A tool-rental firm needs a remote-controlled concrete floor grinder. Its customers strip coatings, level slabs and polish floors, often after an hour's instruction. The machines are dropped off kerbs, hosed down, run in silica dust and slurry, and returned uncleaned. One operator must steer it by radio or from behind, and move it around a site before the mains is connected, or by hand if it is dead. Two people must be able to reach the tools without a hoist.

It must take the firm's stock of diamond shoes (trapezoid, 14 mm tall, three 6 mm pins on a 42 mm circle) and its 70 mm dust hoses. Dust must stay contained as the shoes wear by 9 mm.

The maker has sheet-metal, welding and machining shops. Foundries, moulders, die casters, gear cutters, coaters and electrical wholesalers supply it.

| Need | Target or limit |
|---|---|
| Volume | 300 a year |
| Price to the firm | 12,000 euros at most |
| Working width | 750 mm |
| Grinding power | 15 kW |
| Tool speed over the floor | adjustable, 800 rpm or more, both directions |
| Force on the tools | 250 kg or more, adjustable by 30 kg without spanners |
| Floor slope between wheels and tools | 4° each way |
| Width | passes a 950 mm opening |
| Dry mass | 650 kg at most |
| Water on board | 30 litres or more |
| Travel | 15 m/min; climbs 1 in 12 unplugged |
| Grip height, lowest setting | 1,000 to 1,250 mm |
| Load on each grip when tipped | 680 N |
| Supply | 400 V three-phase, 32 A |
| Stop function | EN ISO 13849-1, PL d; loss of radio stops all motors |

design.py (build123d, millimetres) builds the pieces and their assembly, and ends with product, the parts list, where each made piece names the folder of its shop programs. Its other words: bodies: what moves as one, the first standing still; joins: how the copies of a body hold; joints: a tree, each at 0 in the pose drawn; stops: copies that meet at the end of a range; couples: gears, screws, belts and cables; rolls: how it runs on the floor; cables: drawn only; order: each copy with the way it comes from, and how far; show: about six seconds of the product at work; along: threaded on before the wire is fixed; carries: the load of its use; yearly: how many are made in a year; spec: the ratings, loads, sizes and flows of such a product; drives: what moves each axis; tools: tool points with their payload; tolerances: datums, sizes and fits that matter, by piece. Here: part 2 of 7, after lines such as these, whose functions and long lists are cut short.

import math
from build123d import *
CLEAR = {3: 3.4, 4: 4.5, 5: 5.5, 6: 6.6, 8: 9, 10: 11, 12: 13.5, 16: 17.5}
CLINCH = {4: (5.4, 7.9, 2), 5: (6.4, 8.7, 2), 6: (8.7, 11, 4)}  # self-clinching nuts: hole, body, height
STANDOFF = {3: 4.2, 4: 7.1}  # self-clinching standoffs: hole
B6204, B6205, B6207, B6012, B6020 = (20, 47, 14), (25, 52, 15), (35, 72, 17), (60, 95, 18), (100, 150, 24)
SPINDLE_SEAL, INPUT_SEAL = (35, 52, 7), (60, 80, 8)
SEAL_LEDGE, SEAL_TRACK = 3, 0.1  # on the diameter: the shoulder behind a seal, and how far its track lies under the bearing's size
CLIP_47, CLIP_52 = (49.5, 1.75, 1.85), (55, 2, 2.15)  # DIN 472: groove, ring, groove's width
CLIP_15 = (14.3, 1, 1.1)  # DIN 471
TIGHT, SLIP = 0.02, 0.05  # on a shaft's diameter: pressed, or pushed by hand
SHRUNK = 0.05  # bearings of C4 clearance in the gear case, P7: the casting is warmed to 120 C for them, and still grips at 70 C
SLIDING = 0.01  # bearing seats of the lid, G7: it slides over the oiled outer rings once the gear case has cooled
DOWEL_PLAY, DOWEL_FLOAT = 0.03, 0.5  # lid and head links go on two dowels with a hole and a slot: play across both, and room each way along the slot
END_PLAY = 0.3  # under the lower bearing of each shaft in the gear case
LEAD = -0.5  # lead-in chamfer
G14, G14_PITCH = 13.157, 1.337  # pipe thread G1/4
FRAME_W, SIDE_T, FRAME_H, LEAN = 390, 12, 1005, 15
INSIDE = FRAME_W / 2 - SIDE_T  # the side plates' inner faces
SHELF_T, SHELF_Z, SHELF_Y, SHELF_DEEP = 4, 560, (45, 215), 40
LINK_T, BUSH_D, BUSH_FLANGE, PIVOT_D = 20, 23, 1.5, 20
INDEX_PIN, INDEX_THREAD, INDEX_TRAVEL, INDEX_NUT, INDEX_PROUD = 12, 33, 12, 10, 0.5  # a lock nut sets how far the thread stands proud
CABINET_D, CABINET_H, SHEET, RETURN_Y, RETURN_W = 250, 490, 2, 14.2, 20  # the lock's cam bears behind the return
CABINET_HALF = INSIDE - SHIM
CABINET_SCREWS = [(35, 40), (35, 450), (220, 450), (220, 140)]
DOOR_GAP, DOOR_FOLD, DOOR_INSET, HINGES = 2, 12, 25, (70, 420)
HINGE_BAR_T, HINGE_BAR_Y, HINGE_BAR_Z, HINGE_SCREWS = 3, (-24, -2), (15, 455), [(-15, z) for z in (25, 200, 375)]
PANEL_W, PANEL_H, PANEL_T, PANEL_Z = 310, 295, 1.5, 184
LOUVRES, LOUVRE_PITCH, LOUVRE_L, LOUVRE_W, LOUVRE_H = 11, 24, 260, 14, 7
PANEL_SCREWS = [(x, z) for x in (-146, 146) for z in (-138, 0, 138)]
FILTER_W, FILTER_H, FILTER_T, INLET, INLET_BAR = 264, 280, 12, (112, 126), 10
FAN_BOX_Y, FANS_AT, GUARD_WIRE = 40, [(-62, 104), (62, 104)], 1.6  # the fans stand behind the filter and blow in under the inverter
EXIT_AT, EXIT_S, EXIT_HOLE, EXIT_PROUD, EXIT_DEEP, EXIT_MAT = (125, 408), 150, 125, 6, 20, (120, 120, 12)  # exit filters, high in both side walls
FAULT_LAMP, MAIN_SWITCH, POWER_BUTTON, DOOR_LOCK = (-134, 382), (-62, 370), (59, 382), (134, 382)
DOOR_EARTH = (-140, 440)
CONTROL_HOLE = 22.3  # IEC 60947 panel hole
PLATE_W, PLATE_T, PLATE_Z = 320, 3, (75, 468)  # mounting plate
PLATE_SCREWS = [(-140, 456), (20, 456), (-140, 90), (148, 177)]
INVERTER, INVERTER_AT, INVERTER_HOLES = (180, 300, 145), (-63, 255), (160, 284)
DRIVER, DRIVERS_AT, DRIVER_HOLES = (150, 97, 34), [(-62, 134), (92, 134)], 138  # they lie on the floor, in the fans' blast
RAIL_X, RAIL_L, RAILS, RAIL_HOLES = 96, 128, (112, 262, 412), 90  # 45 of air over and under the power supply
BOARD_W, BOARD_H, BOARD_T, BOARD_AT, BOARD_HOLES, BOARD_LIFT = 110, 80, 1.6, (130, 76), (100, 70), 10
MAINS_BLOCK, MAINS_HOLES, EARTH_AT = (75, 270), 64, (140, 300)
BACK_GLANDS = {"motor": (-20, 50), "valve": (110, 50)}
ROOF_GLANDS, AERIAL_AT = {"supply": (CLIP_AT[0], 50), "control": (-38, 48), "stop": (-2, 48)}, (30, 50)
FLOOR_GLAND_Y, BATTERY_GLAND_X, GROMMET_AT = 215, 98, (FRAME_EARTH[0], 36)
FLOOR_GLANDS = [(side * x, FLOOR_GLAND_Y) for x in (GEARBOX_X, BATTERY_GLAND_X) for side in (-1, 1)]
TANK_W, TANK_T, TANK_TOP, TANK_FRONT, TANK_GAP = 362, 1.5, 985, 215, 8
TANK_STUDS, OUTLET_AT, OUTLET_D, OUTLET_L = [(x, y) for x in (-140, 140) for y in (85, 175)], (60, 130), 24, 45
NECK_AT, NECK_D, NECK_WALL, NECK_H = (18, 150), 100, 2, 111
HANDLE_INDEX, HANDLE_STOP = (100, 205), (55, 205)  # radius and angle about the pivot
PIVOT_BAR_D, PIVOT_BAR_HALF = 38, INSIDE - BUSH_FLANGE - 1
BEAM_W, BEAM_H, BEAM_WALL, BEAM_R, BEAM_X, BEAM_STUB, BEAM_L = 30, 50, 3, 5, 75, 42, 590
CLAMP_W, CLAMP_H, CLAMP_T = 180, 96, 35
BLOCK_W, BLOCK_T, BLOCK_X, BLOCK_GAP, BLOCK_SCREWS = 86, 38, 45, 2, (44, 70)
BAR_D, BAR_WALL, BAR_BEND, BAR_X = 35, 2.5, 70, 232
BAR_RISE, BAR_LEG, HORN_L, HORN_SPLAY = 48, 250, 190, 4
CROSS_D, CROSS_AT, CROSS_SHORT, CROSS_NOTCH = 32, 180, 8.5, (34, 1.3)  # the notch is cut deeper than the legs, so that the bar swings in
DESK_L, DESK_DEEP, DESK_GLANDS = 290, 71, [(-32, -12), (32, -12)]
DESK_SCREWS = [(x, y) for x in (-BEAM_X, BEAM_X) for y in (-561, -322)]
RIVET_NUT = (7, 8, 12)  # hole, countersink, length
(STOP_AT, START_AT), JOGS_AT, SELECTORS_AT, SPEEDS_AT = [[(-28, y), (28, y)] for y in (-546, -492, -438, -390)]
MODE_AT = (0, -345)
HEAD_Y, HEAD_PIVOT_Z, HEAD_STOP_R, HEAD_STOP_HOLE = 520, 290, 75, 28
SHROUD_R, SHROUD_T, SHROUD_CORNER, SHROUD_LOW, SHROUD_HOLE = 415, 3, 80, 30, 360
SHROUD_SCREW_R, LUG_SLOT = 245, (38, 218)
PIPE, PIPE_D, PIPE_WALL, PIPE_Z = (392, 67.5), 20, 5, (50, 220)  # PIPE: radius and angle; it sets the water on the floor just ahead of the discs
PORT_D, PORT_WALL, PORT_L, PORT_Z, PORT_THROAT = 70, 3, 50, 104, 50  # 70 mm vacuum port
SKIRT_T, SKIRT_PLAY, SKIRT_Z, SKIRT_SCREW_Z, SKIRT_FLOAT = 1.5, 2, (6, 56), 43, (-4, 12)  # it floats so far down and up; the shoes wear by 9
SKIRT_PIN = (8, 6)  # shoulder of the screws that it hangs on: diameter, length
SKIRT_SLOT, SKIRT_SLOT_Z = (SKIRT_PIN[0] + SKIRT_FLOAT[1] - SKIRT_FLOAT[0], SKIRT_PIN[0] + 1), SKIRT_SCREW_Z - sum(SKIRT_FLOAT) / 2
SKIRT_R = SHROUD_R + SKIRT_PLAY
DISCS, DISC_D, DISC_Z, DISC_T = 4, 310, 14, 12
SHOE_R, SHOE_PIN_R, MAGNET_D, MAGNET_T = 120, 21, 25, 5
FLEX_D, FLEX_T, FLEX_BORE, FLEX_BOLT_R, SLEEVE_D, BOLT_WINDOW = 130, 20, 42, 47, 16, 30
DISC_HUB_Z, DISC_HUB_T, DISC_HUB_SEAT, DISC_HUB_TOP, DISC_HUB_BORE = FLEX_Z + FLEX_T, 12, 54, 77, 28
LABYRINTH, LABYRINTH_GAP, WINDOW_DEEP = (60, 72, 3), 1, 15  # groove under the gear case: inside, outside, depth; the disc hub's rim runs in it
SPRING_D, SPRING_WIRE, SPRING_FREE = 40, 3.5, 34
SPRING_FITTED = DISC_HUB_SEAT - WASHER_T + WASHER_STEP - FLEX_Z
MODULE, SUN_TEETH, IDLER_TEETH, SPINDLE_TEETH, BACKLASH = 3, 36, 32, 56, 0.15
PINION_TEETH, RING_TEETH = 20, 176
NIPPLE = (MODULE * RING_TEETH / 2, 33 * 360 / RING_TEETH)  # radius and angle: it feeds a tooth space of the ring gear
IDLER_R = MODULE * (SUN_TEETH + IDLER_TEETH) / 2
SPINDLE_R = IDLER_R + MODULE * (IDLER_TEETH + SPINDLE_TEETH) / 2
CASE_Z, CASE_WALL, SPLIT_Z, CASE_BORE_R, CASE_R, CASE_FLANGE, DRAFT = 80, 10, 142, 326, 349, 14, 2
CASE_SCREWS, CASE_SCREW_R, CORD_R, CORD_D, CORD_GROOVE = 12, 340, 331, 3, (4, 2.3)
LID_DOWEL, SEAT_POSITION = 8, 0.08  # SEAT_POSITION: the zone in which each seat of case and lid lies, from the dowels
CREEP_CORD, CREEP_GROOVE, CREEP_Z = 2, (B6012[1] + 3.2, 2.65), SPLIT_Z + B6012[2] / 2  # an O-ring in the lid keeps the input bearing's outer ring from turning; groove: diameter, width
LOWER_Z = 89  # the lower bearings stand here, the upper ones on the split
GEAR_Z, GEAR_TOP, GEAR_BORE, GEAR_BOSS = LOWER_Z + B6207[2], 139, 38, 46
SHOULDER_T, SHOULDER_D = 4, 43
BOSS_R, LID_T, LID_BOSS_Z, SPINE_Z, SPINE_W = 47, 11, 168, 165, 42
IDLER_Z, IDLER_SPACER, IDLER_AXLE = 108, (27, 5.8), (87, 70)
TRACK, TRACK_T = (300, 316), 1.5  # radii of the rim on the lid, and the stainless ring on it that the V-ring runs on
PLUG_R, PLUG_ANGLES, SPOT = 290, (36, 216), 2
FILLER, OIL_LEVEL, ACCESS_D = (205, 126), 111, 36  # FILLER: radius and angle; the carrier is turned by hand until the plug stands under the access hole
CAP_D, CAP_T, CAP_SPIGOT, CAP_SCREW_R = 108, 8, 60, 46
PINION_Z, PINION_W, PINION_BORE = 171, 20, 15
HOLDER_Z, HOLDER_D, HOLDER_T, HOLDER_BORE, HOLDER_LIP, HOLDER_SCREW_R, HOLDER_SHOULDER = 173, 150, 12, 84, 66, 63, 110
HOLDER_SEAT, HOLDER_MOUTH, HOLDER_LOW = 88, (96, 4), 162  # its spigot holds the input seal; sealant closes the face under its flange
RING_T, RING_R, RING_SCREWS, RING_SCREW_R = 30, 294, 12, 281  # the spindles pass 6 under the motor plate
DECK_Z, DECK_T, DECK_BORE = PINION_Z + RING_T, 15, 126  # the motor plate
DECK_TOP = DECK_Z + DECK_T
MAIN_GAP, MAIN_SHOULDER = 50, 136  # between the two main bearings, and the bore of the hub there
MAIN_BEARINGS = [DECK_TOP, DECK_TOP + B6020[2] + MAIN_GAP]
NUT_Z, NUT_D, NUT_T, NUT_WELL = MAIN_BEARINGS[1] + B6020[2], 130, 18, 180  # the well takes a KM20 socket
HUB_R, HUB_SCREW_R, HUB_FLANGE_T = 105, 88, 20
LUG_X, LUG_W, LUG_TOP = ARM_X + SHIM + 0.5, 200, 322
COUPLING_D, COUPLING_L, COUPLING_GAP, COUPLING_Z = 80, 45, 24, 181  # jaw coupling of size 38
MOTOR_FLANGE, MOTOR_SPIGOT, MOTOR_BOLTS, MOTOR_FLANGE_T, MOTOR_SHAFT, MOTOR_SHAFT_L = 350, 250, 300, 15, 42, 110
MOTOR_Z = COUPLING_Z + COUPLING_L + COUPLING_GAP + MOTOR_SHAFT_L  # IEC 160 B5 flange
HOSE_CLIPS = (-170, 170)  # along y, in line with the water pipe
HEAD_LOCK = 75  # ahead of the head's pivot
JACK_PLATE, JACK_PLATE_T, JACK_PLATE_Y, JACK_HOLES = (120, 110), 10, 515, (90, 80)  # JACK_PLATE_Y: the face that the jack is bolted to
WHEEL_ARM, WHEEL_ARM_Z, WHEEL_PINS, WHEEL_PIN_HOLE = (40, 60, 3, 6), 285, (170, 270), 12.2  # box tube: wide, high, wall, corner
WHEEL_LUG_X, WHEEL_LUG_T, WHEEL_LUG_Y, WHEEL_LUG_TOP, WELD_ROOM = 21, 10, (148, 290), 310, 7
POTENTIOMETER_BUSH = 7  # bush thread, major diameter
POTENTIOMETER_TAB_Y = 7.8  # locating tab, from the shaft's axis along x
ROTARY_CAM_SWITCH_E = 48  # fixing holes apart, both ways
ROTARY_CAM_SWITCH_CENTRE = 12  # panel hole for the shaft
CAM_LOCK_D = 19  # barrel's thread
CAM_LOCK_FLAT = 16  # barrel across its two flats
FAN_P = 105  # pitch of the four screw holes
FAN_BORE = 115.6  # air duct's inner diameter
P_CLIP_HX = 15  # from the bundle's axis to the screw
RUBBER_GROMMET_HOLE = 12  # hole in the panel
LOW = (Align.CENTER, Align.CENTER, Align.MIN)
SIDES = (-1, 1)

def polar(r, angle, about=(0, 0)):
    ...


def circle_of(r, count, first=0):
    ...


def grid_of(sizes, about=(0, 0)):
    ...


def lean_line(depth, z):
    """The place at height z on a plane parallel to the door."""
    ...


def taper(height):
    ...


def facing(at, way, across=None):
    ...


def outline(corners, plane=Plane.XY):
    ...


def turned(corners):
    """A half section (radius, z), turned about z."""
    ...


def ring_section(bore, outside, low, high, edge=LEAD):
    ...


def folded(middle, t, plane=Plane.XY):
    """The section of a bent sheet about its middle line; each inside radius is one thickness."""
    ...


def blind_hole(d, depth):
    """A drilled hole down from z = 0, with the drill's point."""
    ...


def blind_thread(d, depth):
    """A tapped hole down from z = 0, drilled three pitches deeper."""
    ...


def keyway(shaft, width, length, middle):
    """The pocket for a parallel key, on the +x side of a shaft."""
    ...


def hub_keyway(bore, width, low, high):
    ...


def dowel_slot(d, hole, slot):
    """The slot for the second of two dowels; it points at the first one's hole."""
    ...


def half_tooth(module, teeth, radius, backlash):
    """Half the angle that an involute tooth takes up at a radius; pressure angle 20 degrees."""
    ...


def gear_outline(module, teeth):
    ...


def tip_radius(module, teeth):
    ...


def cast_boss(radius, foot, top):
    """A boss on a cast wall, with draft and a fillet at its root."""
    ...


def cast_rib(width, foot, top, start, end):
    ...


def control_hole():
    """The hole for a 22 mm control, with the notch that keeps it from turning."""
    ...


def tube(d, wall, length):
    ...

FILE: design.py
# ---------------------------------------------------------------- cabinet and door
def make_cabinet_shell():
    side, lip, back = CABINET_HALF - SHEET / 2, RETURN_Y + SHEET / 2, CABINET_D - SHEET / 2
    wrap = [(RETURN_W - CABINET_HALF, lip), (-side, lip), (-side, back), (side, back), (side, lip), (CABINET_HALF - RETURN_W, lip)]
    with BuildPart() as shell:
        extrude(folded(wrap, SHEET, Plane.XY.offset(SHEET)), CABINET_H - 2 * SHEET)
        for wall, places, d in ((-1, CABINET_SCREWS, CLINCH[6][0]), (1, CABINET_SCREWS, CLINCH[6][0]), (-1, grid_of(BOARD_HOLES, BOARD_AT), STANDOFF[3]),
                                (1, [(MAINS_BLOCK[0] + s * MAINS_HOLES / 2, MAINS_BLOCK[1]) for s in SIDES], STANDOFF[4]), (1, [EARTH_AT], 6)):
            with Locations(*[facing((wall * side, *p), (1, 0, 0)) for p in places]):
                Hole(d / 2, SHEET)
        for places, d in ((PLATE_SCREWS, CLINCH[6][0]), ([BACK_GLANDS["motor"]], 32.2), ([BACK_GLANDS["valve"]], 20.2)):
            with Locations(*[facing((x, back, z), (0, 1, 0)) for x, z in places]):
                Hole(d / 2, SHEET)
        with BuildSketch(Plane.YZ):
            with Locations(EXIT_AT):
                RectangleRounded(EXIT_HOLE, EXIT_HOLE, 2)
        extrude(amount=INSIDE, both=True, mode=Mode.SUBTRACT)
    return shell.part


def cabinet_end(way):
    """Roof or floor, with a lip that carries the door's seal; its outer face is z = 0 and the lip points that way."""
    half, start, lip = CABINET_HALF, RETURN_Y + 2 * SHEET, RETURN_Y + SHEET / 2
    with BuildPart() as end:
        extrude(outline([(-half, start), (half, start), (half, CABINET_D, 2 * SHEET), (-half, CABINET_D, 2 * SHEET)]), SHEET, dir=(0, 0, way))
        extrude(folded([(start + 10, way * SHEET / 2), (lip, way * SHEET / 2), (lip, way * RETURN_W)], SHEET, Plane.YZ), half - RETURN_W - 0.5, both=True)
    return end.part


def make_cabinet_roof():
    with BuildPart() as roof:
        add(cabinet_end(-1))
        for place, d in ((ROOF_GLANDS["supply"], 32.2), (ROOF_GLANDS["control"], 20.2), (ROOF_GLANDS["stop"], 20.2), (AERIAL_AT, 12.2)):
            with Locations(place):
                Hole(d / 2)
    return roof.part


DRIVER_SCREWS = [(x + side * DRIVER_HOLES / 2, y) for x, y in DRIVERS_AT for side in SIDES]


def make_cabinet_floor():
    with BuildPart() as floor:
        add(cabinet_end(1))
        for places, d in ((FLOOR_GLANDS, 20.2), ([GROMMET_AT], RUBBER_GROMMET_HOLE), (DRIVER_SCREWS, CLINCH[4][0])):
            with Locations(*places):
                Hole(d / 2)
    return floor.part


DOOR_FACE = Plane.XZ  # seen from behind the machine


def make_door():
    half, low, high, face = INSIDE - DOOR_GAP, DOOR_GAP, CABINET_H - DOOR_GAP, SHEET / 2
    with BuildPart() as door:
        across = [(face - half, DOOR_FOLD), (face - half, face), (half - face, face), (half - face, DOOR_FOLD)]
        extrude(folded(across, SHEET, Plane.XY.offset(low + 2 * SHEET)), high - low - 4 * SHEET)
        upright = [(DOOR_FOLD, low + face), (face, low + face), (face, high - face), (DOOR_FOLD, high - face)]
        extrude(folded(upright, SHEET, Plane.YZ), half - 2 * SHEET - 1, both=True)
        with BuildSketch(DOOR_FACE):
            with Locations((0, PANEL_Z)):
                with GridLocations(INLET[0] + INLET_BAR, INLET[1] + INLET_BAR, 2, 2):
                    RectangleRounded(*INLET, 8)  # air inlet
                with Locations(*PANEL_SCREWS):
                    Circle(CLEAR[5] / 2)
            with Locations(DOOR_EARTH):
                Circle(3)
            with Locations(FAULT_LAMP):
                Circle(CONTROL_HOLE / 2)
            with Locations(POWER_BUTTON):
                add(control_hole())
            with Locations(MAIN_SWITCH):
                Circle(ROTARY_CAM_SWITCH_CENTRE / 2)
                with GridLocations(ROTARY_CAM_SWITCH_E, ROTARY_CAM_SWITCH_E, 2, 2):
                    Circle(CLEAR[4] / 2)
            with Locations(DOOR_LOCK):
                Circle(CAM_LOCK_D / 2 + 0.1)
                with GridLocations(0, CAM_LOCK_FLAT + 4.2, 1, 2):
                    Rectangle(CAM_LOCK_D, 4, mode=Mode.SUBTRACT)
        extrude(amount=-SHEET, mode=Mode.SUBTRACT)
    return door.part


def make_hinge_bar():
    """It carries the pins of both hinges, and is unscrewed before the cabinet is drawn out."""
    with BuildPart() as bar:
        extrude(outline([(y, z) for k, z in enumerate(HINGE_BAR_Z) for y in HINGE_BAR_Y[::1 - 2 * k]]), HINGE_BAR_T)
        with Locations(*HINGE_SCREWS):
            Hole(CLEAR[5] / 2)
    return bar.part


LOUVRE_ROWS = [(k - (LOUVRES - 1) / 2) * LOUVRE_PITCH for k in range(LOUVRES)]


def louvre_hood():
    with BuildPart() as hood:
        slope = [(-LOUVRE_W / 2, 0), (LOUVRE_W / 2, 0), (-LOUVRE_W / 2, LOUVRE_H)]
        extrude(outline(slope, Plane.YZ), LOUVRE_L / 2, both=True)
        ends = [(-LOUVRE_L / 2, 0), (LOUVRE_L / 2, 0), (LOUVRE_L / 2 - LOUVRE_H, LOUVRE_H), (LOUVRE_H - LOUVRE_L / 2, LOUVRE_H)]
        extrude(outline(ends, Plane.XZ), LOUVRE_W, both=True, mode=Mode.INTERSECT)
    return hood.part


def make_louvre_panel():
    with BuildPart() as panel:
        Box(PANEL_W, PANEL_H, PANEL_T, align=LOW)
        with Locations(*[(0, y, PANEL_T) for y in LOUVRE_ROWS]):
            add(louvre_hood())
        with Locations(*[(0, y, 0) for y in LOUVRE_ROWS]):
            add(louvre_hood(), mode=Mode.SUBTRACT)
        with Locations(*PANEL_SCREWS):
            Hole(CLEAR[5] / 2)
    return panel.part


def make_filter_holder():
    foot, wall, web, end = PANEL_T / 2, (FILTER_W + PANEL_T) / 2, FILTER_T + PANEL_T / 2, PANEL_W / 2
    with BuildPart() as holder:
        extrude(folded([(-end, foot), (-wall, foot), (-wall, web), (wall, web), (wall, foot), (end, foot)], PANEL_T, Plane.XZ), PANEL_H / 2, both=True)
        with BuildSketch():
            with GridLocations(80, 90, 3, 3):
                RectangleRounded(72, 82, 6)
            with Locations(*PANEL_SCREWS):
                Circle(CLEAR[5] / 2)
        extrude(amount=2 * FILTER_T, mode=Mode.SUBTRACT)
    return holder.part


FAN_HOLES = grid_of((FAN_P, FAN_P))


def make_fan_box():
    """A tray over the filter holder, drawn like the door; all air that the fans draw comes through the mat. Sealant closes its corners."""
    foot, wall, web, flap = SHEET + 1.5 * PANEL_T, FILTER_W / 2 + 2.5 * PANEL_T, FAN_BOX_Y - PANEL_T / 2, PANEL_H / 2 + 1.5 * PANEL_T
    with BuildPart() as box:
        hat = [(-PANEL_W / 2, foot), (-wall, foot), (-wall, web), (wall, web), (wall, foot), (PANEL_W / 2, foot)]
        extrude(folded(hat, PANEL_T, Plane.XY.offset(PANEL_Z)), PANEL_H / 2 - 0.5, both=True)
        extrude(folded([(SHEET, PANEL_Z - flap), (web, PANEL_Z - flap), (web, PANEL_Z + flap), (SHEET, PANEL_Z + flap)], PANEL_T, Plane.YZ), FILTER_W / 2, both=True)
        with BuildSketch(DOOR_FACE):
            with Locations(*[(x, PANEL_Z + z) for x, z in PANEL_SCREWS]):
                Circle(CLINCH[5][0] / 2)
            with Locations(*FANS_AT):
                Circle(FAN_BORE / 2)
                with Locations(*FAN_HOLES):
                    Circle(3)
        extrude(amount=-FAN_BOX_Y, mode=Mode.SUBTRACT)
    return box.part


RAIL_SCREWS = [(RAIL_X + side * RAIL_HOLES / 2, z) for z in RAILS for side in SIDES]


def make_mounting_plate():
    with BuildPart() as plate:
        with BuildSketch():
            with Locations((0, sum(PLATE_Z) / 2)):
                RectangleRounded(PLATE_W, PLATE_Z[1] - PLATE_Z[0], 6)
        extrude(amount=-PLATE_T)
        for places, d in ((PLATE_SCREWS, CLEAR[6]), (grid_of(INVERTER_HOLES, INVERTER_AT), CLINCH[5][0]), (RAIL_SCREWS, CLINCH[4][0])):
            with Locations(*places):
                Hole(d / 2)
    return plate.part


def make_control_board():
    with BuildPart() as board:
        with BuildSketch():
            Rectangle(BOARD_W, BOARD_H)
            with GridLocations(*BOARD_HOLES, 2, 2):
                Circle(1.6, mode=Mode.SUBTRACT)
        extrude(amount=BOARD_T)
    return board.part


# ---------------------------------------------------------------- tank
TANK_RIM = TANK_TOP - TANK_T
TANK_REAR = lean_line(CABINET_D + TANK_GAP, TANK_TOP)[0]


def make_tank_back():
    """Rear wall and floor."""
    rear, floor = CABINET_D + TANK_GAP + TANK_T / 2, SHELF_Z + TANK_T / 2
    with BuildPart() as back:
        middle = [lean_line(rear, TANK_RIM - TANK_T / 2 * math.sin(math.radians(LEAN))), lean_line(rear, floor), (TANK_FRONT - TANK_T, floor)]
        extrude(folded(middle, TANK_T, Plane.YZ), TANK_W / 2 - TANK_T, both=True)
        with Locations((*OUTLET_AT, SHELF_Z)):
            Hole(6, 2 * TANK_T)
    return back.part


def make_tank_side():
    with BuildPart() as side:
        extrude(outline([(TANK_REAR, TANK_TOP), (*lean_line(CABINET_D + TANK_GAP, SHELF_Z), 2 * TANK_T), (TANK_FRONT, SHELF_Z), (TANK_FRONT, TANK_TOP, 2 * TANK_T)]), TANK_T)
    return side.part


def make_tank_top():
    """Top and front wall."""
    level, front = TANK_TOP - TANK_T / 2, TANK_FRONT - TANK_T / 2
    with BuildPart() as top:
        extrude(folded([(TANK_REAR, level), (front, level), (front, SHELF_Z)], TANK_T, Plane.YZ), TANK_W / 2 - TANK_T, both=True)
        with Locations((*NECK_AT, TANK_TOP)):
            Hole(NECK_D / 2 - NECK_WALL, 2 * TANK_T)
    return top.part


def make_filler_neck():
    return tube(NECK_D, NECK_WALL, NECK_H)


OUTLET = [(5.9, 0), (OUTLET_D / 2, 0, LEAD), (OUTLET_D / 2, OUTLET_L, LEAD), (5.9, OUTLET_L)]
OUTLET_THREAD = 12


def make_outlet_socket():
    with BuildPart() as socket:
        add(turned(OUTLET))
        with Locations((0, 0, OUTLET_L)):
            Hole(G14 / 2, OUTLET_THREAD)  # G1/4
    return socket.part


# ---------------------------------------------------------------- handle
PIVOT_BAR = [(0, -PIVOT_BAR_HALF), (PIVOT_BAR_D / 2, -PIVOT_BAR_HALF, -1), (PIVOT_BAR_D / 2, PIVOT_BAR_HALF, -1), (0, PIVOT_BAR_HALF)]
CLAMP_SCREWS = [p for side in SIDES for p in grid_of(BLOCK_SCREWS, (side * BLOCK_X, 0))]
LEG_WAY = Vector(0, *polar(1, 180 - BAR_RISE))
HORN_WAYS = {side: Vector(*polar(1, side * HORN_SPLAY - 90), 0) for side in SIDES}
BAR_CORNERS = {side: [Vector(side * BAR_X, 0, 0), Vector(side * BAR_X, 0, 0) + LEG_WAY * BAR_LEG, Vector(side * BAR_X, 0, 0) + LEG_WAY * BAR_LEG + HORN_WAYS[side] * HORN_L] for side in SIDES}
BAR_PATH = BAR_CORNERS[-1][::-1] + BAR_CORNERS[1]


def make_pivot_bar():
    with BuildPart() as bar:
        add(turned(PIVOT_BAR))
        with Locations(*[facing((0, 0, side * PIVOT_BAR_HALF), (0, 0, side)) for side in SIDES]):
            add(blind_thread(16, 26), mode=Mode.SUBTRACT)
    return bar.part


def make_index_lever():
    reach = HANDLE_INDEX[0] + 22
    with BuildPart() as lever:
        extrude(outline([(-32, -34, 28), (reach, -20, 18), (reach, 20, 18), (-32, 34, 28)]), LINK_T)
        for x, d in ((0, PIVOT_BAR_D + 0.2), (HANDLE_STOP[0], 20), (HANDLE_INDEX[0], 20)):
            with Locations((x, 0)):
                Hole(d / 2)
    return lever.part


def make_handle_arm():
    with BuildPart() as arm:
        with BuildSketch(Plane.XZ.offset(-BEAM_STUB)):
            RectangleRounded(BEAM_W, BEAM_H, BEAM_R)
            RectangleRounded(BEAM_W - 2 * BEAM_WALL, BEAM_H - 2 * BEAM_WALL, BEAM_R - BEAM_WALL, mode=Mode.SUBTRACT)
        extrude(amount=BEAM_STUB + BEAM_L)
        with Locations(Rot(0, 90, 0)):
            Hole(PIVOT_BAR_D / 2 + 0.1)
        with Locations(*[(0, y, BEAM_H / 2) for x, y in DESK_SCREWS if x > 0]):
            CounterSinkHole(RIVET_NUT[0] / 2, RIVET_NUT[1] / 2, 2 * BEAM_WALL, 90)
    return arm.part


def make_clamp_saddle():
    with BuildPart() as saddle:
        Box(CLAMP_W, CLAMP_H, CLAMP_T, align=LOW)
        with Locations((0, 0, CLAMP_T + BLOCK_GAP / 2)):
            Cylinder(BAR_D / 2, CLAMP_W, rotation=(0, 90, 0), mode=Mode.SUBTRACT)
        with Locations(*CLAMP_SCREWS):
            Hole(4)
    return saddle.part


def make_clamp_block():
    with BuildPart() as block:
        Box(BLOCK_W, CLAMP_H, BLOCK_T, align=LOW)
        with Locations((0, 0, BLOCK_T + BLOCK_GAP / 2)):
            Cylinder(BAR_D / 2, BLOCK_W, rotation=(0, 90, 0), mode=Mode.SUBTRACT)
        with GridLocations(*BLOCK_SCREWS, 2, 2):
            Hole(CLEAR[8] / 2)
    return block.part


def make_handlebar():
    with BuildPart() as bar:
        with BuildLine() as path:
            FilletPolyline(*BAR_PATH, radius=BAR_BEND)
        with BuildSketch(Plane(origin=BAR_PATH[0], z_dir=HORN_WAYS[-1])):
            Circle(BAR_D / 2)
            Circle(BAR_D / 2 - BAR_WALL, mode=Mode.SUBTRACT)
        sweep(path=path.line)
    return bar.part


def make_crossbar():
    with BuildPart() as bar:
        with Locations((0, 0, CROSS_SHORT - BAR_X)):
            add(tube(CROSS_D, BAR_WALL, 2 * (BAR_X - CROSS_SHORT)))
        with Locations(*[facing((0, 0, side * (BAR_X - CROSS_NOTCH[1])), (1, 0, 0)) for side in SIDES]):
            Hole(CROSS_NOTCH[0] / 2)  # notched to fit the legs
    return bar.part


def make_desk_pan():
    wall, floor = BEAM_X - BEAM_W / 2 - SHEET / 2, BEAM_H / 2 - DESK_DEEP + SHEET / 2
    with BuildPart() as pan:
        extrude(folded([(-wall, 0), (-wall, floor), (wall, floor), (wall, 0)], SHEET, Plane.XZ.offset(BEAM_L)), DESK_L - 0.5, dir=(0, 1, 0))
    return pan.part


DESK_END = DESK_L - BEAM_L


def make_desk_panel():
    half, top = BEAM_X + BEAM_W / 2, BEAM_H / 2 + SHEET / 2
    with BuildPart() as panel:
        corners = [(-half, 6 - BEAM_L, 3), (half, 6 - BEAM_L, 3), (half, DESK_END - SHEET, 3), (-half, DESK_END - SHEET, 3)]
        extrude(outline(corners, Plane.XY.offset(BEAM_H / 2)), SHEET)
        apron = [(DESK_END - 20, top), (DESK_END + SHEET / 2, top), (DESK_END + SHEET / 2, BEAM_H / 2 - DESK_DEEP)]
        extrude(folded(apron, SHEET, Plane.YZ), half - BEAM_W - 1, both=True)
        with BuildSketch(Plane.XY.offset(BEAM_H / 2)):
            with Locations(*DESK_SCREWS):
                Circle(CLEAR[5] / 2)
            with Locations(STOP_AT):
                Circle(CONTROL_HOLE / 2)
            with Locations(START_AT, *JOGS_AT, *SELECTORS_AT, MODE_AT):
                add(control_hole())
            with Locations(*SPEEDS_AT):
                Circle(POTENTIOMETER_BUSH / 2 + 0.15)
                with Locations((POTENTIOMETER_TAB_Y, 0)):
                    Circle(1.5)
        extrude(amount=SHEET, mode=Mode.SUBTRACT)
        with Locations(*[facing((x, DESK_END, z), (0, 1, 0)) for x, z in DESK_GLANDS]):
            Hole(10.1, 2 * SHEET)
    return panel.part


# ---------------------------------------------------------------- grinding head
SPINDLES, IDLERS = circle_of(SPINDLE_R, DISCS), circle_of(IDLER_R, DISCS)
CASE_BOLTS, CASE_DOWELS, JACKING_HOLES = circle_of(CASE_SCREW_R, CASE_SCREWS, 15), circle_of(CASE_SCREW_R, 2), circle_of(CASE_SCREW_R, 2, 90)
PLUGS, CAP_SCREWS, HOLDER_SCREWS = [polar(PLUG_R, a) for a in PLUG_ANGLES], circle_of(CAP_SCREW_R, 3, 90), circle_of(HOLDER_SCREW_R, 8, 22.5)
HUB_SCREWS, HUB_DOWELS, MOTOR_SCREWS = circle_of(HUB_SCREW_R, 6, 30), circle_of(HUB_SCREW_R, 2), circle_of(MOTOR_BOLTS / 2, 4, 45)
RING_BOLTS, RING_DOWELS, SHROUD_SCREWS = circle_of(RING_SCREW_R, RING_SCREWS, 15), circle_of(RING_SCREW_R, 2, 90), circle_of(SHROUD_SCREW_R, 6, 30)
FILLER_AT, PIPE_AT = polar(*FILLER), polar(*PIPE)
HOSE_SCREWS = [(PIPE_AT[0] + P_CLIP_HX, y) for y in HOSE_CLIPS]
FLOOR_Z, LID_Z, LID_SEAT = CASE_Z + CASE_WALL, SPLIT_Z + LID_T, SPLIT_Z + CASE_FLANGE
IDLER_SEAT, UPPER_Z, SEAT_FLOOR = IDLER_Z - IDLER_SPACER[1], SPLIT_Z + B6207[2], LOWER_Z - END_PLAY
LOWER_LEDGE, UPPER_LEDGE = CASE_Z + SPINDLE_SEAL[2], LID_BOSS_Z - SPINDLE_SEAL[2]
# Bores of case and lid: places, diameter, from, to. Bearings go in from the split; the seals go in last, from outside, up to their ledges.
CASE_BORES = [(SPINDLES + [(0, 0)], B6207[1] - SHRUNK, SEAT_FLOOR, GEAR_Z), (SPINDLES, SPINDLE_SEAL[1] - SEAL_LEDGE, CASE_Z, SEAT_FLOOR), ([(0, 0)], CAP_SPIGOT, CASE_Z, SEAT_FLOOR),
              (IDLERS, B6204[0], IDLER_AXLE[0], IDLER_SEAT)]
LID_BORES = [(SPINDLES, B6207[1] + SLIDING, SPLIT_Z, UPPER_Z), (SPINDLES, SPINDLE_SEAL[1] - SEAL_LEDGE, UPPER_Z, LID_BOSS_Z), ([(0, 0)], B6012[1] + SLIDING, SPLIT_Z, SPLIT_Z + B6012[2]),
             (IDLERS, B6204[0] + SLIP, SPLIT_Z, sum(IDLER_AXLE) + 1)]
CASE_SEALS = [(SPINDLES, SPINDLE_SEAL[1], CASE_Z, LOWER_LEDGE)]
LID_SEALS = [(SPINDLES, SPINDLE_SEAL[1], UPPER_LEDGE, LID_BOSS_Z)]
HOLDER_PILOT = ([(0, 0)], HOLDER_SEAT, SPLIT_Z + B6012[2], HOLDER_Z - HOLDER_MOUTH[1])


def stepped_bore(d, low, high, mouth):
    """A bore with a lead-in at its mouth, which is low or high."""
    way = 1 if mouth == high else -1
    return turned([(0, low + high - mouth), (d / 2, low + high - mouth), (d / 2, mouth + way * LEAD), (d / 2 - LEAD, mouth), (0, mouth)])


def case_outside(stock=0):
    flange, top, wall = SPLIT_Z - CASE_FLANGE, SPLIT_Z + stock, CASE_BORE_R + CASE_WALL
    rim = [(CASE_R + stock, flange), (CASE_R + stock + taper(top - flange) * bool(stock), top)]
    return [(0, CASE_Z), (wall - taper(SPLIT_Z - CASE_Z), CASE_Z, 10), (wall - taper(CASE_FLANGE), flange, 4), *rim, (CASE_BORE_R + taper(stock), top)]


def case_casting(stock=0):
    with BuildPart() as casting:
        add(turned([*case_outside(stock), (CASE_BORE_R - taper(SPLIT_Z - FLOOR_Z), FLOOR_Z, 5), (0, FLOOR_Z)]))
        with PolarLocations(0, DISCS, 45):
            add(cast_rib(8, FLOOR_Z, IDLER_SEAT - 2, BOSS_R, CASE_BORE_R))
        for places, radius, height in ((SPINDLES, BOSS_R, GEAR_Z), ([(0, 0)], BOSS_R + 9, GEAR_Z), (IDLERS, 20, IDLER_SEAT + stock), (PLUGS, 16, FLOOR_Z + 7)):
            with Locations(*places):
                add(cast_boss(radius + taper(GEAR_Z - height), FLOOR_Z, height))
    return casting.part

def make_gear_case():
    with BuildPart() as case:
        add(case_casting())
        for places, d, low, high in CASE_BORES:
            with Locations(*places):
                add(stepped_bore(d, low, high, high), mode=Mode.SUBTRACT)
        for places, d, low, high in CASE_SEALS:
            with Locations(*places):
                add(stepped_bore(d, low, high, low), mode=Mode.SUBTRACT)
        with BuildSketch(Plane.XY.offset(CASE_Z)):
            with Locations(*SPINDLES):
                Circle(LABYRINTH[1] / 2)
                Circle(LABYRINTH[0] / 2, mode=Mode.SUBTRACT)
        extrude(amount=LABYRINTH[2], mode=Mode.SUBTRACT)
        with BuildSketch(Plane.XY.offset(SPLIT_Z)):  # groove for the sealing cord
            Circle(CORD_R + CORD_GROOVE[0] / 2)
            Circle(CORD_R - CORD_GROOVE[0] / 2, mode=Mode.SUBTRACT)
        extrude(amount=-CORD_GROOVE[1], mode=Mode.SUBTRACT)
        for places, d in ((CASE_BOLTS, 8), (CASE_DOWELS, LID_DOWEL)):
            with Locations(*[(*p, SPLIT_Z) for p in places]):
                Hole(d / 2, CASE_FLANGE + 2)
        with BuildSketch(Plane.XY.offset(CASE_Z)):  # seats of the centre cap and the oil plugs
            Circle(CAP_D / 2 + 1)
            with Locations(*PLUGS):
                Circle(12)
        extrude(amount=SPOT, mode=Mode.SUBTRACT)
        with Locations(*[(*p, CASE_Z) for p in PLUGS]):
            Hole(8, 20)
        with Locations(*[facing((*p, CASE_Z + SPOT), (0, 0, -1)) for p in CAP_SCREWS]):
            add(blind_thread(6, 14), mode=Mode.SUBTRACT)
    return case.part


def lid_casting(stock=0):
    low, top, track = SPLIT_Z - stock, LID_SEAT + SPOT, HOLDER_Z + stock
    rim = [(TRACK[1] + taper(HOLDER_Z - top), top, 4), (TRACK[1] - taper(stock), track), (TRACK[0] + taper(stock), track), (TRACK[0] - taper(HOLDER_Z - LID_Z), LID_Z, 4)]
    with BuildPart() as casting:
        add(turned([(0, low), (CASE_R + stock + taper(top - low) * bool(stock), low), (CASE_R + stock, top), *rim, (0, LID_Z)]))
        with PolarLocations(0, DISCS):
            add(cast_rib(SPINE_W, LID_Z, SPINE_Z, BOSS_R, SPINDLE_R))
        with Locations(*SPINDLES):
            add(cast_boss(BOSS_R, LID_Z, LID_BOSS_Z))
        add(cast_boss(HOLDER_D / 2 + 1 - taper(stock), LID_Z, track))
        with Locations(FILLER_AT):
            add(cast_boss(17 - taper(stock), LID_Z, LID_BOSS_Z + stock))
    return casting.part


def make_case_lid():
    with BuildPart() as lid:
        add(lid_casting())
        for places, d, low, high in LID_BORES:
            with Locations(*places):
                add(stepped_bore(d, low, high, low), mode=Mode.SUBTRACT)
        for places, d, low, high in [*LID_SEALS, HOLDER_PILOT]:
            with Locations(*places):
                add(stepped_bore(d, low, high, high), mode=Mode.SUBTRACT)
        with Locations((0, 0, HOLDER_Z)):
            Hole(HOLDER_MOUTH[0] / 2, HOLDER_MOUTH[1])
        with Locations((*FILLER_AT, LID_BOSS_Z)):
            Hole(8)  # M16 x 1.5
        with Locations(*[(*p, LID_SEAT) for p in CASE_BOLTS]):
            Hole(CLEAR[8] / 2)
            Cylinder(7.5, 2 * SPOT, align=LOW, mode=Mode.SUBTRACT)
        with Locations(*[(*p, LID_SEAT) for p in JACKING_HOLES]):  # two M8 screws in the jacking holes push the lid off
            Hole(4)
        with Locations((*CASE_DOWELS[0], LID_SEAT)):
            Hole((LID_DOWEL + DOWEL_PLAY) / 2)
        with BuildSketch(Plane.XY.offset(SPLIT_Z)):
            add(dowel_slot(LID_DOWEL, *CASE_DOWELS))
        extrude(amount=CASE_FLANGE + SPOT, mode=Mode.SUBTRACT)
        with Locations((0, 0, CREEP_Z)):
            Cylinder(CREEP_GROOVE[0] / 2, CREEP_GROOVE[1], mode=Mode.SUBTRACT)
        with Locations(*[(*p, HOLDER_Z) for p in HOLDER_SCREWS]):
            add(blind_thread(8, 20), mode=Mode.SUBTRACT)
    return lid.part


def make_track_ring():
    return tube(2 * TRACK[1], TRACK[1] - TRACK[0], TRACK_T)


CAP_SEAT = CASE_Z + SPOT
CENTRE_CAP = [(0, CAP_SEAT - CAP_T), (CAP_D / 2, CAP_SEAT - CAP_T, -1.5), (CAP_D / 2, CAP_SEAT, LEAD), ((CAP_SPIGOT - 0.06) / 2, CAP_SEAT), ((CAP_SPIGOT - 0.06) / 2, LOWER_Z - 1, LEAD), (0, LOWER_Z - 1)]
CAP_GROOVE = (CAP_SPIGOT - 3.2, CAP_SEAT + 2, CAP_SEAT + 4.65)  # diameter, from, to


def groove(d, low, high):
    """A groove in a shaft, down to that diameter."""
    return turned([(d / 2, low), (d / 2 + 5, low), (d / 2 + 5, high), (d / 2, high)])


def make_centre_cap():
    with BuildPart() as cap:
        add(turned(CENTRE_CAP))
        add(groove(*CAP_GROOVE), mode=Mode.SUBTRACT)
        with Locations(*[(*p, CAP_SEAT) for p in CAP_SCREWS]):
            Hole(CLEAR[6] / 2)
    return cap.part


GEAR_SEAT, PINION_TOP = GEAR_Z + SHOULDER_T, PINION_Z + PINION_W
# Steps of a shaft: diameter, from, to, and on a cone its diameter at the upper end. A cone leads each seal's lip on to its track; the bearings pass the tracks freely.
SPINDLE_TRACK, INPUT_TRACK, SEAL_LEAD = SPINDLE_SEAL[0] - SEAL_TRACK, INPUT_SEAL[0] - SEAL_TRACK, (32, 55)
INPUT_TOP = COUPLING_Z + COUPLING_L
SPINDLE_STEPS = [(DISC_HUB_BORE - SLIP, DISC_HUB_SEAT + 0.5, DISC_HUB_TOP), (SEAL_LEAD[0], DISC_HUB_TOP, CASE_Z, SPINDLE_TRACK), (SPINDLE_TRACK, CASE_Z, LOWER_Z),
                 (B6207[0] + TIGHT, LOWER_Z, GEAR_Z), (SHOULDER_D, GEAR_Z, GEAR_SEAT), (GEAR_BORE + TIGHT, GEAR_SEAT, SPLIT_Z - 1), (B6207[0] + TIGHT, SPLIT_Z - 1, UPPER_Z),
                 (SPINDLE_TRACK, UPPER_Z, LID_BOSS_Z), (SPINDLE_TRACK, LID_BOSS_Z, PINION_Z, SEAL_LEAD[0]), (PINION_BORE - SLIP, PINION_Z, PINION_TOP + 4)]
SPINDLE_KEYS = [(DISC_HUB_BORE, 8, 20, 65.5), (GEAR_BORE, 10, 25, 125), (PINION_BORE, 5, 16, PINION_Z + PINION_W / 2)]
SPINDLE_GROOVE = (CLIP_15[0], PINION_TOP, PINION_TOP + CLIP_15[2])
INPUT_STEPS = [(B6207[0] + TIGHT, LOWER_Z + 0.5, GEAR_Z + 1), (GEAR_BORE + TIGHT, GEAR_Z + 1, GEAR_TOP - 2), (B6012[0] + 8, GEAR_TOP - 2, SPLIT_Z), (B6012[0] + TIGHT, SPLIT_Z, SPLIT_Z + B6012[2]),
               (INPUT_TRACK, SPLIT_Z + B6012[2], HOLDER_Z), (INPUT_TRACK, HOLDER_Z, COUPLING_Z, SEAL_LEAD[1]), (MOTOR_SHAFT + TIGHT, COUPLING_Z, INPUT_TOP)]
INPUT_KEYS = [(GEAR_BORE, 10, 25, 122), (MOTOR_SHAFT, 12, 36, COUPLING_Z + COUPLING_L / 2)]


def stepped_shaft(steps):
    """The half section of a shaft of steps, with a lead-in on each outer corner of a cylinder."""
    corners, ends = [(0, steps[0][1])], [(0, 0), *[(d, cone[0] if cone else d) for d, low, high, *cone in steps], (0, 0)]
    for k, (_, low, high, *cone) in enumerate(steps):
        for d, z, other in ((ends[k + 1][0], low, ends[k][1]), (ends[k + 1][1], high, ends[k + 2][0])):
            if (d / 2, z) != corners[-1]:
                corners.append((d / 2, z, LEAD) if d > other + 1.5 and not cone else (d / 2, z))
    return corners + [(0, steps[-1][2])]


def make_spindle():
    with BuildPart() as spindle:
        add(turned(stepped_shaft(SPINDLE_STEPS)))
        add(groove(*SPINDLE_GROOVE), mode=Mode.SUBTRACT)
        for key in SPINDLE_KEYS:
            add(keyway(*key), mode=Mode.SUBTRACT)
        with Locations(facing((0, 0, SPINDLE_STEPS[0][1]), (0, 0, -1))):
            add(blind_thread(10, 22), mode=Mode.SUBTRACT)
    return spindle.part


def make_input_shaft():
    with BuildPart() as shaft:
        add(turned(stepped_shaft(INPUT_STEPS)))
        for key in INPUT_KEYS:
            add(keyway(*key), mode=Mode.SUBTRACT)
    return shaft.part


SUN_TIP, IDLER_TIP, SPINDLE_TIP, PINION_TIP = tip_radius(MODULE, SUN_TEETH), tip_radius(MODULE, IDLER_TEETH), tip_radius(MODULE, SPINDLE_TEETH), tip_radius(MODULE, PINION_TEETH)
TEETH_Z, IDLER_LIP, IDLER_LOW = GEAR_Z + 3, IDLER_Z + 2 * B6204[2], IDLER_Z - 5
SUN_BLANK = [(GEAR_BORE / 2, GEAR_Z, LEAD), (GEAR_BOSS / 2, GEAR_Z), (GEAR_BOSS / 2, TEETH_Z), (SUN_TIP, TEETH_Z), (SUN_TIP, GEAR_TOP - 2), (GEAR_BORE / 2, GEAR_TOP - 2, LEAD)]
SPINDLE_BLANK = [(GEAR_BORE / 2, GEAR_SEAT, LEAD), (SPINDLE_TIP, GEAR_SEAT), (SPINDLE_TIP, GEAR_TOP - 1), (GEAR_BOSS / 2, GEAR_TOP - 1), (GEAR_BOSS / 2, SPLIT_Z), (GEAR_BORE / 2, SPLIT_Z, LEAD)]
IDLER_BORE = B6204[1] - TIGHT
IDLER_BLANK = [(IDLER_BORE / 2, IDLER_LOW, LEAD), (32, IDLER_LOW, LEAD), (32, TEETH_Z), (IDLER_TIP, TEETH_Z), (IDLER_TIP, GEAR_TOP), (20, GEAR_TOP, LEAD), (20, IDLER_LIP), (IDLER_BORE / 2, IDLER_LIP)]
IDLER_GROOVE = (CLIP_47[0], IDLER_Z - CLIP_47[2], IDLER_Z)
PINION_BLANK = [(PINION_BORE / 2, PINION_Z, LEAD), (PINION_TIP, PINION_Z), (PINION_TIP, PINION_TOP), (PINION_BORE / 2, PINION_TOP, -0.3)]
IDLER_RING = ring_section(B6204[0] + 0.1, IDLER_SPACER[0], 0, IDLER_SPACER[1], -0.3)


def gear(blank, module, teeth, key=None):
    """The keyway lies under the middle of a tooth, so that the four branches mesh in step."""
    low, high = min(c[1] for c in blank), max(c[1] for c in blank)
    with BuildPart() as wheel:
        with BuildSketch(Plane.XY.offset(low)):
            add(gear_outline(module, teeth))
        extrude(amount=high - low)
        add(turned([(c[0] + 1, c[1]) if c[0] == tip_radius(module, teeth) else c for c in blank]), mode=Mode.INTERSECT)
        if key:
            add(hub_keyway(*key, low, high), mode=Mode.SUBTRACT)
    return wheel.part


def make_sun_gear():
    return gear(SUN_BLANK, MODULE, SUN_TEETH, (GEAR_BORE, 10))


def make_spindle_gear():
    return gear(SPINDLE_BLANK, MODULE, SPINDLE_TEETH, (GEAR_BORE, 10))


def make_carrier_pinion():
    return gear(PINION_BLANK, MODULE, PINION_TEETH, (PINION_BORE, 5))


def make_idler_gear():
    with BuildPart() as idler:
        add(gear(IDLER_BLANK, MODULE, IDLER_TEETH))
        with Locations((0, 0, IDLER_GROOVE[1])):
            Cylinder(IDLER_GROOVE[0] / 2, CLIP_47[2], align=LOW, mode=Mode.SUBTRACT)
    return idler.part


def make_idler_spacer():
    return turned(IDLER_RING)


RING_TIP = MODULE * (RING_TEETH / 2 - 0.85)  # shortened tips clear the small pinions' roots


def ring_teeth():
    """Corners of the inner teeth; two straights follow each involute flank within 0.02."""
    flank = [(r, half_tooth(MODULE, RING_TEETH, r, -BACKLASH)) for r in (RING_TIP, MODULE * RING_TEETH / 2, MODULE * (RING_TEETH / 2 + 1.25))]
    return [polar(r, 360 / RING_TEETH * k + side * a) for k in range(RING_TEETH) for side in SIDES for r, a in flank[::-side]]


def make_ring_gear():
    with BuildPart() as ring:
        with BuildSketch(Plane.XY.offset(PINION_Z)):
            Circle(RING_R)
            Polygon(*ring_teeth(), align=None, mode=Mode.SUBTRACT)
            with Locations(*RING_BOLTS, *RING_DOWELS):
                Circle(4, mode=Mode.SUBTRACT)
        extrude(amount=RING_T)
    return ring.part


HOLDER_TOP = NUT_Z + NUT_T + 2
INPUT_LEDGE, HOLDER_SPIGOT = HOLDER_LOW + INPUT_SEAL[2], HOLDER_SEAT - SLIP
HOLDER = [(HOLDER_LIP / 2, INPUT_LEDGE, LEAD), (INPUT_SEAL[1] / 2, INPUT_LEDGE), (INPUT_SEAL[1] / 2, HOLDER_LOW, -1),
          (HOLDER_SPIGOT / 2, HOLDER_LOW, -1), (HOLDER_SPIGOT / 2, HOLDER_Z), (HOLDER_D / 2, HOLDER_Z, LEAD),
          (HOLDER_D / 2, HOLDER_Z + HOLDER_T, LEAD), (HOLDER_SHOULDER / 2, HOLDER_Z + HOLDER_T), (HOLDER_SHOULDER / 2, DECK_TOP, LEAD), (B6020[0] / 2, DECK_TOP),
          (B6020[0] / 2, HOLDER_TOP, -1.5), (HOLDER_BORE / 2, HOLDER_TOP, LEAD), (HOLDER_BORE / 2, COUPLING_Z - 2), (HOLDER_LIP / 2, COUPLING_Z - 2)]  # ends in M100 x 2 for the lock nut
HOLDER_RELIEF = (B6020[0] - 3, NUT_Z - 2, NUT_Z + 2)
MAIN_SPACER = ring_section(B6020[0] + 0.2, HOLDER_SHOULDER + 2, 0, MAIN_GAP)  # faced 0.03 shorter than the hub's shoulder, so that the nut preloads the pair


def make_main_spacer():
    return turned(MAIN_SPACER)


def make_carrier_holder():
    with BuildPart() as holder:
        add(turned(HOLDER))
        add(groove(*HOLDER_RELIEF), mode=Mode.SUBTRACT)
        with Locations(*[(*p, HOLDER_Z) for p in HOLDER_SCREWS]):
            Hole(CLEAR[8] / 2, HOLDER_T + 1)
    return holder.part


def make_motor_plate():
    with BuildPart() as plate:
        with BuildSketch(Plane.XY.offset(DECK_Z)):
            Circle(RING_R)
            Circle(DECK_BORE / 2, mode=Mode.SUBTRACT)
            for places, d in ((HUB_SCREWS, CLEAR[12]), (HUB_DOWELS, 10), (RING_DOWELS + SHROUD_SCREWS, 8), ([polar(*NIPPLE), *HOSE_SCREWS], 6), ([FILLER_AT], ACCESS_D)):
                with Locations(*places):
                    Circle(d / 2, mode=Mode.SUBTRACT)
        extrude(amount=DECK_T)
        with Locations(*[(*p, DECK_TOP) for p in RING_BOLTS]):
            CounterSinkHole(CLEAR[8] / 2, 9, counter_sink_angle=90)
    return plate.part


def make_head_lug():
    with BuildPart() as lug:
        extrude(outline([(-LUG_W / 2, DECK_TOP), (LUG_W / 2, DECK_TOP), (LUG_W / 2, LUG_TOP, 20), (-LUG_W / 2, LUG_TOP, 20)]), LINK_T)
        for x, d in ((0, BUSH_D), (-HEAD_STOP_R, 20), (HEAD_LOCK, INDEX_PIN + 0.2)):
            with Locations((x, HEAD_PIVOT_Z)):
                Hole(d / 2)
    return lug.part


HUB_FLANGE_Z, HUB_RECESS_Z = MOTOR_Z - HUB_FLANGE_T, MOTOR_Z - 6
MAIN_SEAT, MAIN_LEDGE = B6020[1] - TIGHT, (DECK_TOP + B6020[2], MAIN_BEARINGS[1])
HUB_INSIDE = [(MOTOR_SPIGOT / 2, MOTOR_Z, -1), (MOTOR_SPIGOT / 2, HUB_RECESS_Z), (NUT_WELL / 2, HUB_RECESS_Z, LEAD), (NUT_WELL / 2, NUT_Z), (MAIN_SEAT / 2, NUT_Z, -1), (MAIN_SEAT / 2, MAIN_LEDGE[1]),
              (MAIN_SHOULDER / 2, MAIN_LEDGE[1]), (MAIN_SHOULDER / 2, MAIN_LEDGE[0]), (MAIN_SEAT / 2, MAIN_LEDGE[0]), (MAIN_SEAT / 2, DECK_TOP, -1)]


def hub_section(stock=0):
    rim = [(MOTOR_FLANGE / 2 + stock, HUB_FLANGE_Z), (MOTOR_FLANGE / 2 + stock + taper(HUB_FLANGE_T) * bool(stock), MOTOR_Z + stock)]
    return [(HUB_R - taper(stock), DECK_TOP - stock), (HUB_R + taper(HUB_FLANGE_Z - DECK_TOP), HUB_FLANGE_Z, 10), *rim]


def make_motor_hub():
    with BuildPart() as hub:
        add(turned(hub_section() + HUB_INSIDE))
        with Locations(*[(*p, MOTOR_Z) for p in MOTOR_SCREWS]):
            Hole(8)
        with Locations(*[facing((*p, DECK_TOP), (0, 0, -1)) for p in HUB_SCREWS]):
            add(blind_thread(12, 23), mode=Mode.SUBTRACT)
        with Locations(*[facing((*p, DECK_TOP), (0, 0, -1)) for p in HUB_DOWELS]):
            add(blind_hole(10, 18), mode=Mode.SUBTRACT)
    return hub.part


SHROUD_TOP = DECK_TOP + SHROUD_T
SKIRT_ANGLES = (45, 135, 225, 315)
LUGS_AT = [(side * (LUG_X + LINK_T / 2), 0) for side in SIDES]


def radial(radius, angle, z):
    return facing((*polar(radius, angle), z), (*polar(1, angle), 0), (0, 0, 1))


def shroud_openings():
    """For the motor hub, the lugs with their welds, and the oil filler."""
    with BuildSketch(Plane.XY.offset(DECK_TOP)) as openings:
        Circle(SHROUD_HOLE / 2)
        with Locations(*LUGS_AT):
            RectangleRounded(*LUG_SLOT, 8)
        with Locations(*[(side * (WHEEL_LUG_X + WHEEL_LUG_T / 2), sum(WHEEL_LUG_Y) / 2) for side in SIDES]):
            RectangleRounded(WHEEL_LUG_T + 2 * WELD_ROOM, WHEEL_LUG_Y[1] - WHEEL_LUG_Y[0] + 2 * WELD_ROOM, 6)
        with Locations(FILLER_AT):
            Circle(ACCESS_D / 2)
    return openings.sketch


def make_shroud():
    inner = SHROUD_R - SHROUD_T
    with BuildPart() as shroud:
        add(turned([(SHROUD_HOLE / 2, DECK_TOP), (inner, DECK_TOP, SHROUD_CORNER - SHROUD_T), (inner, SHROUD_LOW, 1), (SHROUD_R, SHROUD_LOW, 1), (SHROUD_R, SHROUD_TOP, SHROUD_CORNER), (SHROUD_HOLE / 2, SHROUD_TOP)]))
        extrude(shroud_openings(), SHROUD_T, mode=Mode.SUBTRACT)
        for places, d in ((SHROUD_SCREWS, CLEAR[8]), (HOSE_SCREWS, CLEAR[6]), ([polar(*NIPPLE)], 18), ([PIPE_AT], PIPE_D)):
            with Locations(*[(*p, SHROUD_TOP) for p in places]):
                Hole(d / 2, SHROUD_CORNER)
        with Locations(radial(SHROUD_R, -90, PORT_Z)):
            Hole(PORT_THROAT / 2, 10)
        with Locations(*[radial(SHROUD_R, a, SKIRT_SCREW_Z) for a in SKIRT_ANGLES]):
            Hole(CLEAR[6] / 2, 10)
    return shroud.part


def make_vacuum_port():
    return tube(PORT_D, PORT_WALL, PORT_L)


def make_water_pipe():
    with BuildPart() as pipe:
        add(tube(PIPE_D, PIPE_WALL, PIPE_Z[1] - PIPE_Z[0]))
        with Locations((0, 0, PIPE_Z[1] - PIPE_Z[0])):
            Hole(OUTLET[0][0], OUTLET_THREAD + 4)
            Hole(G14 / 2, OUTLET_THREAD)  # Rp 1/4
    return pipe.part


def make_skirt():
    with BuildPart() as skirt:
        with Locations((0, 0, SKIRT_Z[0])):
            add(tube(2 * (SKIRT_R + SKIRT_T), SKIRT_T, SKIRT_Z[1] - SKIRT_Z[0]))
        with BuildSketch(*[Plane(radial(SHROUD_R - 5, a, SKIRT_SLOT_Z)) for a in SKIRT_ANGLES]):
            SlotOverall(*SKIRT_SLOT)  # it rides on the floor by its own weight, as the shoes wear and the head sinks
        extrude(amount=10, mode=Mode.SUBTRACT)
    return skirt.part


HUB_BOLTS, DISC_BOLTS, SHOES = circle_of(FLEX_BOLT_R, 3, 60), circle_of(FLEX_BOLT_R, 3), circle_of(SHOE_R, 3)
SHOE_PINS = [polar(SHOE_PIN_R, 120 * k + a, shoe) for k, shoe in enumerate(SHOES) for a in (0, 120, 240)]
HUB_RIM = (LABYRINTH[0] / 2 + LABYRINTH_GAP, LABYRINTH[1] / 2 - LABYRINTH_GAP, CASE_Z + LABYRINTH[2] - LABYRINTH_GAP)  # inner and outer radius, top
DISC_HUB = [(FLEX_BORE / 2, DISC_HUB_Z, LEAD), (FLEX_D / 2, DISC_HUB_Z, LEAD), (FLEX_D / 2, DISC_HUB_Z + DISC_HUB_T, LEAD), (HUB_RIM[1], DISC_HUB_Z + DISC_HUB_T), (*HUB_RIM[1:], LEAD),
            (*HUB_RIM[::2], LEAD), (HUB_RIM[0], DISC_HUB_TOP), (DISC_HUB_BORE / 2, DISC_HUB_TOP, LEAD), (DISC_HUB_BORE / 2, DISC_HUB_SEAT), (FLEX_BORE / 2, DISC_HUB_SEAT)]
SLEEVE = ring_section(10.5, SLEEVE_D + 0.05, 0, FLEX_T)


def make_disc_hub():
    with BuildPart() as hub:
        add(turned(DISC_HUB))
        add(hub_keyway(DISC_HUB_BORE, 8, DISC_HUB_Z, DISC_HUB_TOP), mode=Mode.SUBTRACT)
        with Locations(*[(*p, DISC_HUB_Z) for p in HUB_BOLTS]):
            Hole(5, WINDOW_DEEP)
        with Locations(*[facing((*p, DISC_HUB_Z), (0, 0, -1)) for p in DISC_BOLTS]):
            add(blind_hole(BOLT_WINDOW, WINDOW_DEEP), mode=Mode.SUBTRACT)
    return hub.part


def make_flexible_disc():
    with BuildPart() as disc:
        add(turned(ring_section(FLEX_BORE, FLEX_D, 0, FLEX_T, 1)))
        with Locations(*HUB_BOLTS, *DISC_BOLTS):
            Hole(SLEEVE_D / 2)
    return disc.part


def make_disc_sleeve():
    return turned(SLEEVE)


def make_disc_spring():
    return tube(SPRING_D, SPRING_WIRE, SPRING_FITTED)


def make_tool_plate():
    with BuildPart() as plate:
        with BuildSketch():
            Circle(DISC_D / 2)
            with PolarLocations(SHOE_R, 3, 60):
                RectangleRounded(44, 14, 4, mode=Mode.SUBTRACT)  # takes the tongue of a pad holder
            for places, d in (([(0, 0)], 20), (HUB_BOLTS, BOLT_WINDOW), (DISC_BOLTS, 10), (SHOE_PINS, 6.2), (SHOES, 4)):
                with Locations(*places):
                    Circle(d / 2, mode=Mode.SUBTRACT)
        extrude(amount=DISC_T)
        with Locations(*SHOES):
            Cylinder(MAGNET_D / 2 + 0.25, MAGNET_T, align=LOW, mode=Mode.SUBTRACT)
    return plate.part


# ---------------------------------------------------------------- transport wheel
WHEEL_ARM_Y = (WHEEL_PINS[0] - 25, JACK_PLATE_Y - JACK_PLATE_T)


def make_wheel_lug():
    rear, front = WHEEL_LUG_Y
    with BuildPart() as lug:
        extrude(outline([(rear, DECK_TOP), (front, DECK_TOP), (front, WHEEL_LUG_TOP, 15), (rear, WHEEL_LUG_TOP, 15)]), WHEEL_LUG_T)
        with Locations(*[(y, WHEEL_ARM_Z) for y in WHEEL_PINS]):
            Hole(WHEEL_PIN_HOLE / 2)
    return lug.part


def make_wheel_arm():
    wide, high, wall, corner = WHEEL_ARM
    with BuildPart() as arm:
        with BuildSketch(Plane.XZ.offset(-WHEEL_ARM_Y[1])):
            RectangleRounded(wide, high, corner)
            RectangleRounded(wide - 2 * wall, high - 2 * wall, corner - wall, mode=Mode.SUBTRACT)
        extrude(amount=WHEEL_ARM_Y[1] - WHEEL_ARM_Y[0])
        with Locations(*[facing((0, y, 0), (1, 0, 0)) for y in WHEEL_PINS]):
            Hole(WHEEL_PIN_HOLE / 2)
    return arm.part


def jack_plate(t):
    with BuildPart() as plate:
        with BuildSketch():
            RectangleRounded(*JACK_PLATE, 10)
            with GridLocations(*JACK_HOLES, 2, 2):
                Circle(CLEAR[10] / 2, mode=Mode.SUBTRACT)
        extrude(amount=t)
    return plate.part


def make_jack_plate():
    return jack_plate(JACK_PLATE_T)


# ---------------------------------------------------------------- bought fasteners, bearings and seals
def prism(flats, low, high):
    with BuildPart() as hexagon:
        with BuildSketch(Plane.XY.offset(low)):
            RegularPolygon(flats / 2, 6, major_radius=False)
        extrude(amount=high - low)
    return hexagon.part


def socket_screw(d, length, head, flats, depth):
    with BuildPart() as screw:
        add(turned([(0, -length), (d / 2, -length, -0.6), *head]))
        add(prism(flats, head[-1][1] - depth, head[-1][1]), mode=Mode.SUBTRACT)
    return screw.part


def make_cap_screw(d, length):
    head, flats = {3: (5.5, 2.5), 4: (7, 3), 5: (8.5, 4), 6: (10, 5), 8: (13, 6), 10: (16, 8), 12: (18, 10)}[d]
    return socket_screw(d, length, [(d / 2, 0), (head / 2, 0), (head / 2, d, -0.1 * d), (0, d)], flats, 0.55 * d)


def make_button_screw(d, length):
    head, flats = {4: (7.6, 2.5), 5: (9.5, 3), 6: (10.5, 4), 8: (14, 5)}[d]
    return socket_screw(d, length, [(d / 2, 0), (head / 2, 0), (head / 2, 0.55 * d, 0.45 * d), (0, 0.55 * d)], flats, 0.35 * d)


def make_sunk_screw(d, length):
    return socket_screw(d, length, [(d / 2, -0.62 * d), (1.12 * d, 0), (0, 0)], {4: 2.5, 8: 5}[d], 0.4 * d)


def make_tapping_screw(d, length):
    with BuildPart() as screw:
        add(turned([(0, -length), (0.1 * d, -length), (d / 2, 0.8 * d - length), (d / 2, 0), (0.95 * d, 0), (0.95 * d, 0.83 * d, 0.4 * d), (0, 0.83 * d)]))
        with Locations((0, 0, 0.83 * d)), PolarLocations(0, 2, angular_range=180):
            Box(d, 0.2 * d, 0.8 * d, mode=Mode.SUBTRACT)
    return screw.part


def make_shoulder_screw(length):
    """M16; z = 0 is the shoulder's end."""
    head = [(8, -4.8), (6.6, -4.8), (6.6, 0), (PIVOT_D / 2 - 0.02, 0, LEAD), (PIVOT_D / 2 - 0.02, length), (15, length), (15, length + 14, -1.2), (0, length + 14)]
    return socket_screw(16, 22, head, 10, 8.8)


def make_skirt_screw():
    """ISO 7379, M6; z = 0 is the shoulder's end."""
    d, length = SKIRT_PIN
    return socket_screw(6, 11, [(3, 0), (d / 2, 0), (d / 2, length), (6.5, length), (6.5, length + 5.5, -0.6), (0, length + 5.5)], 4, 3.3)
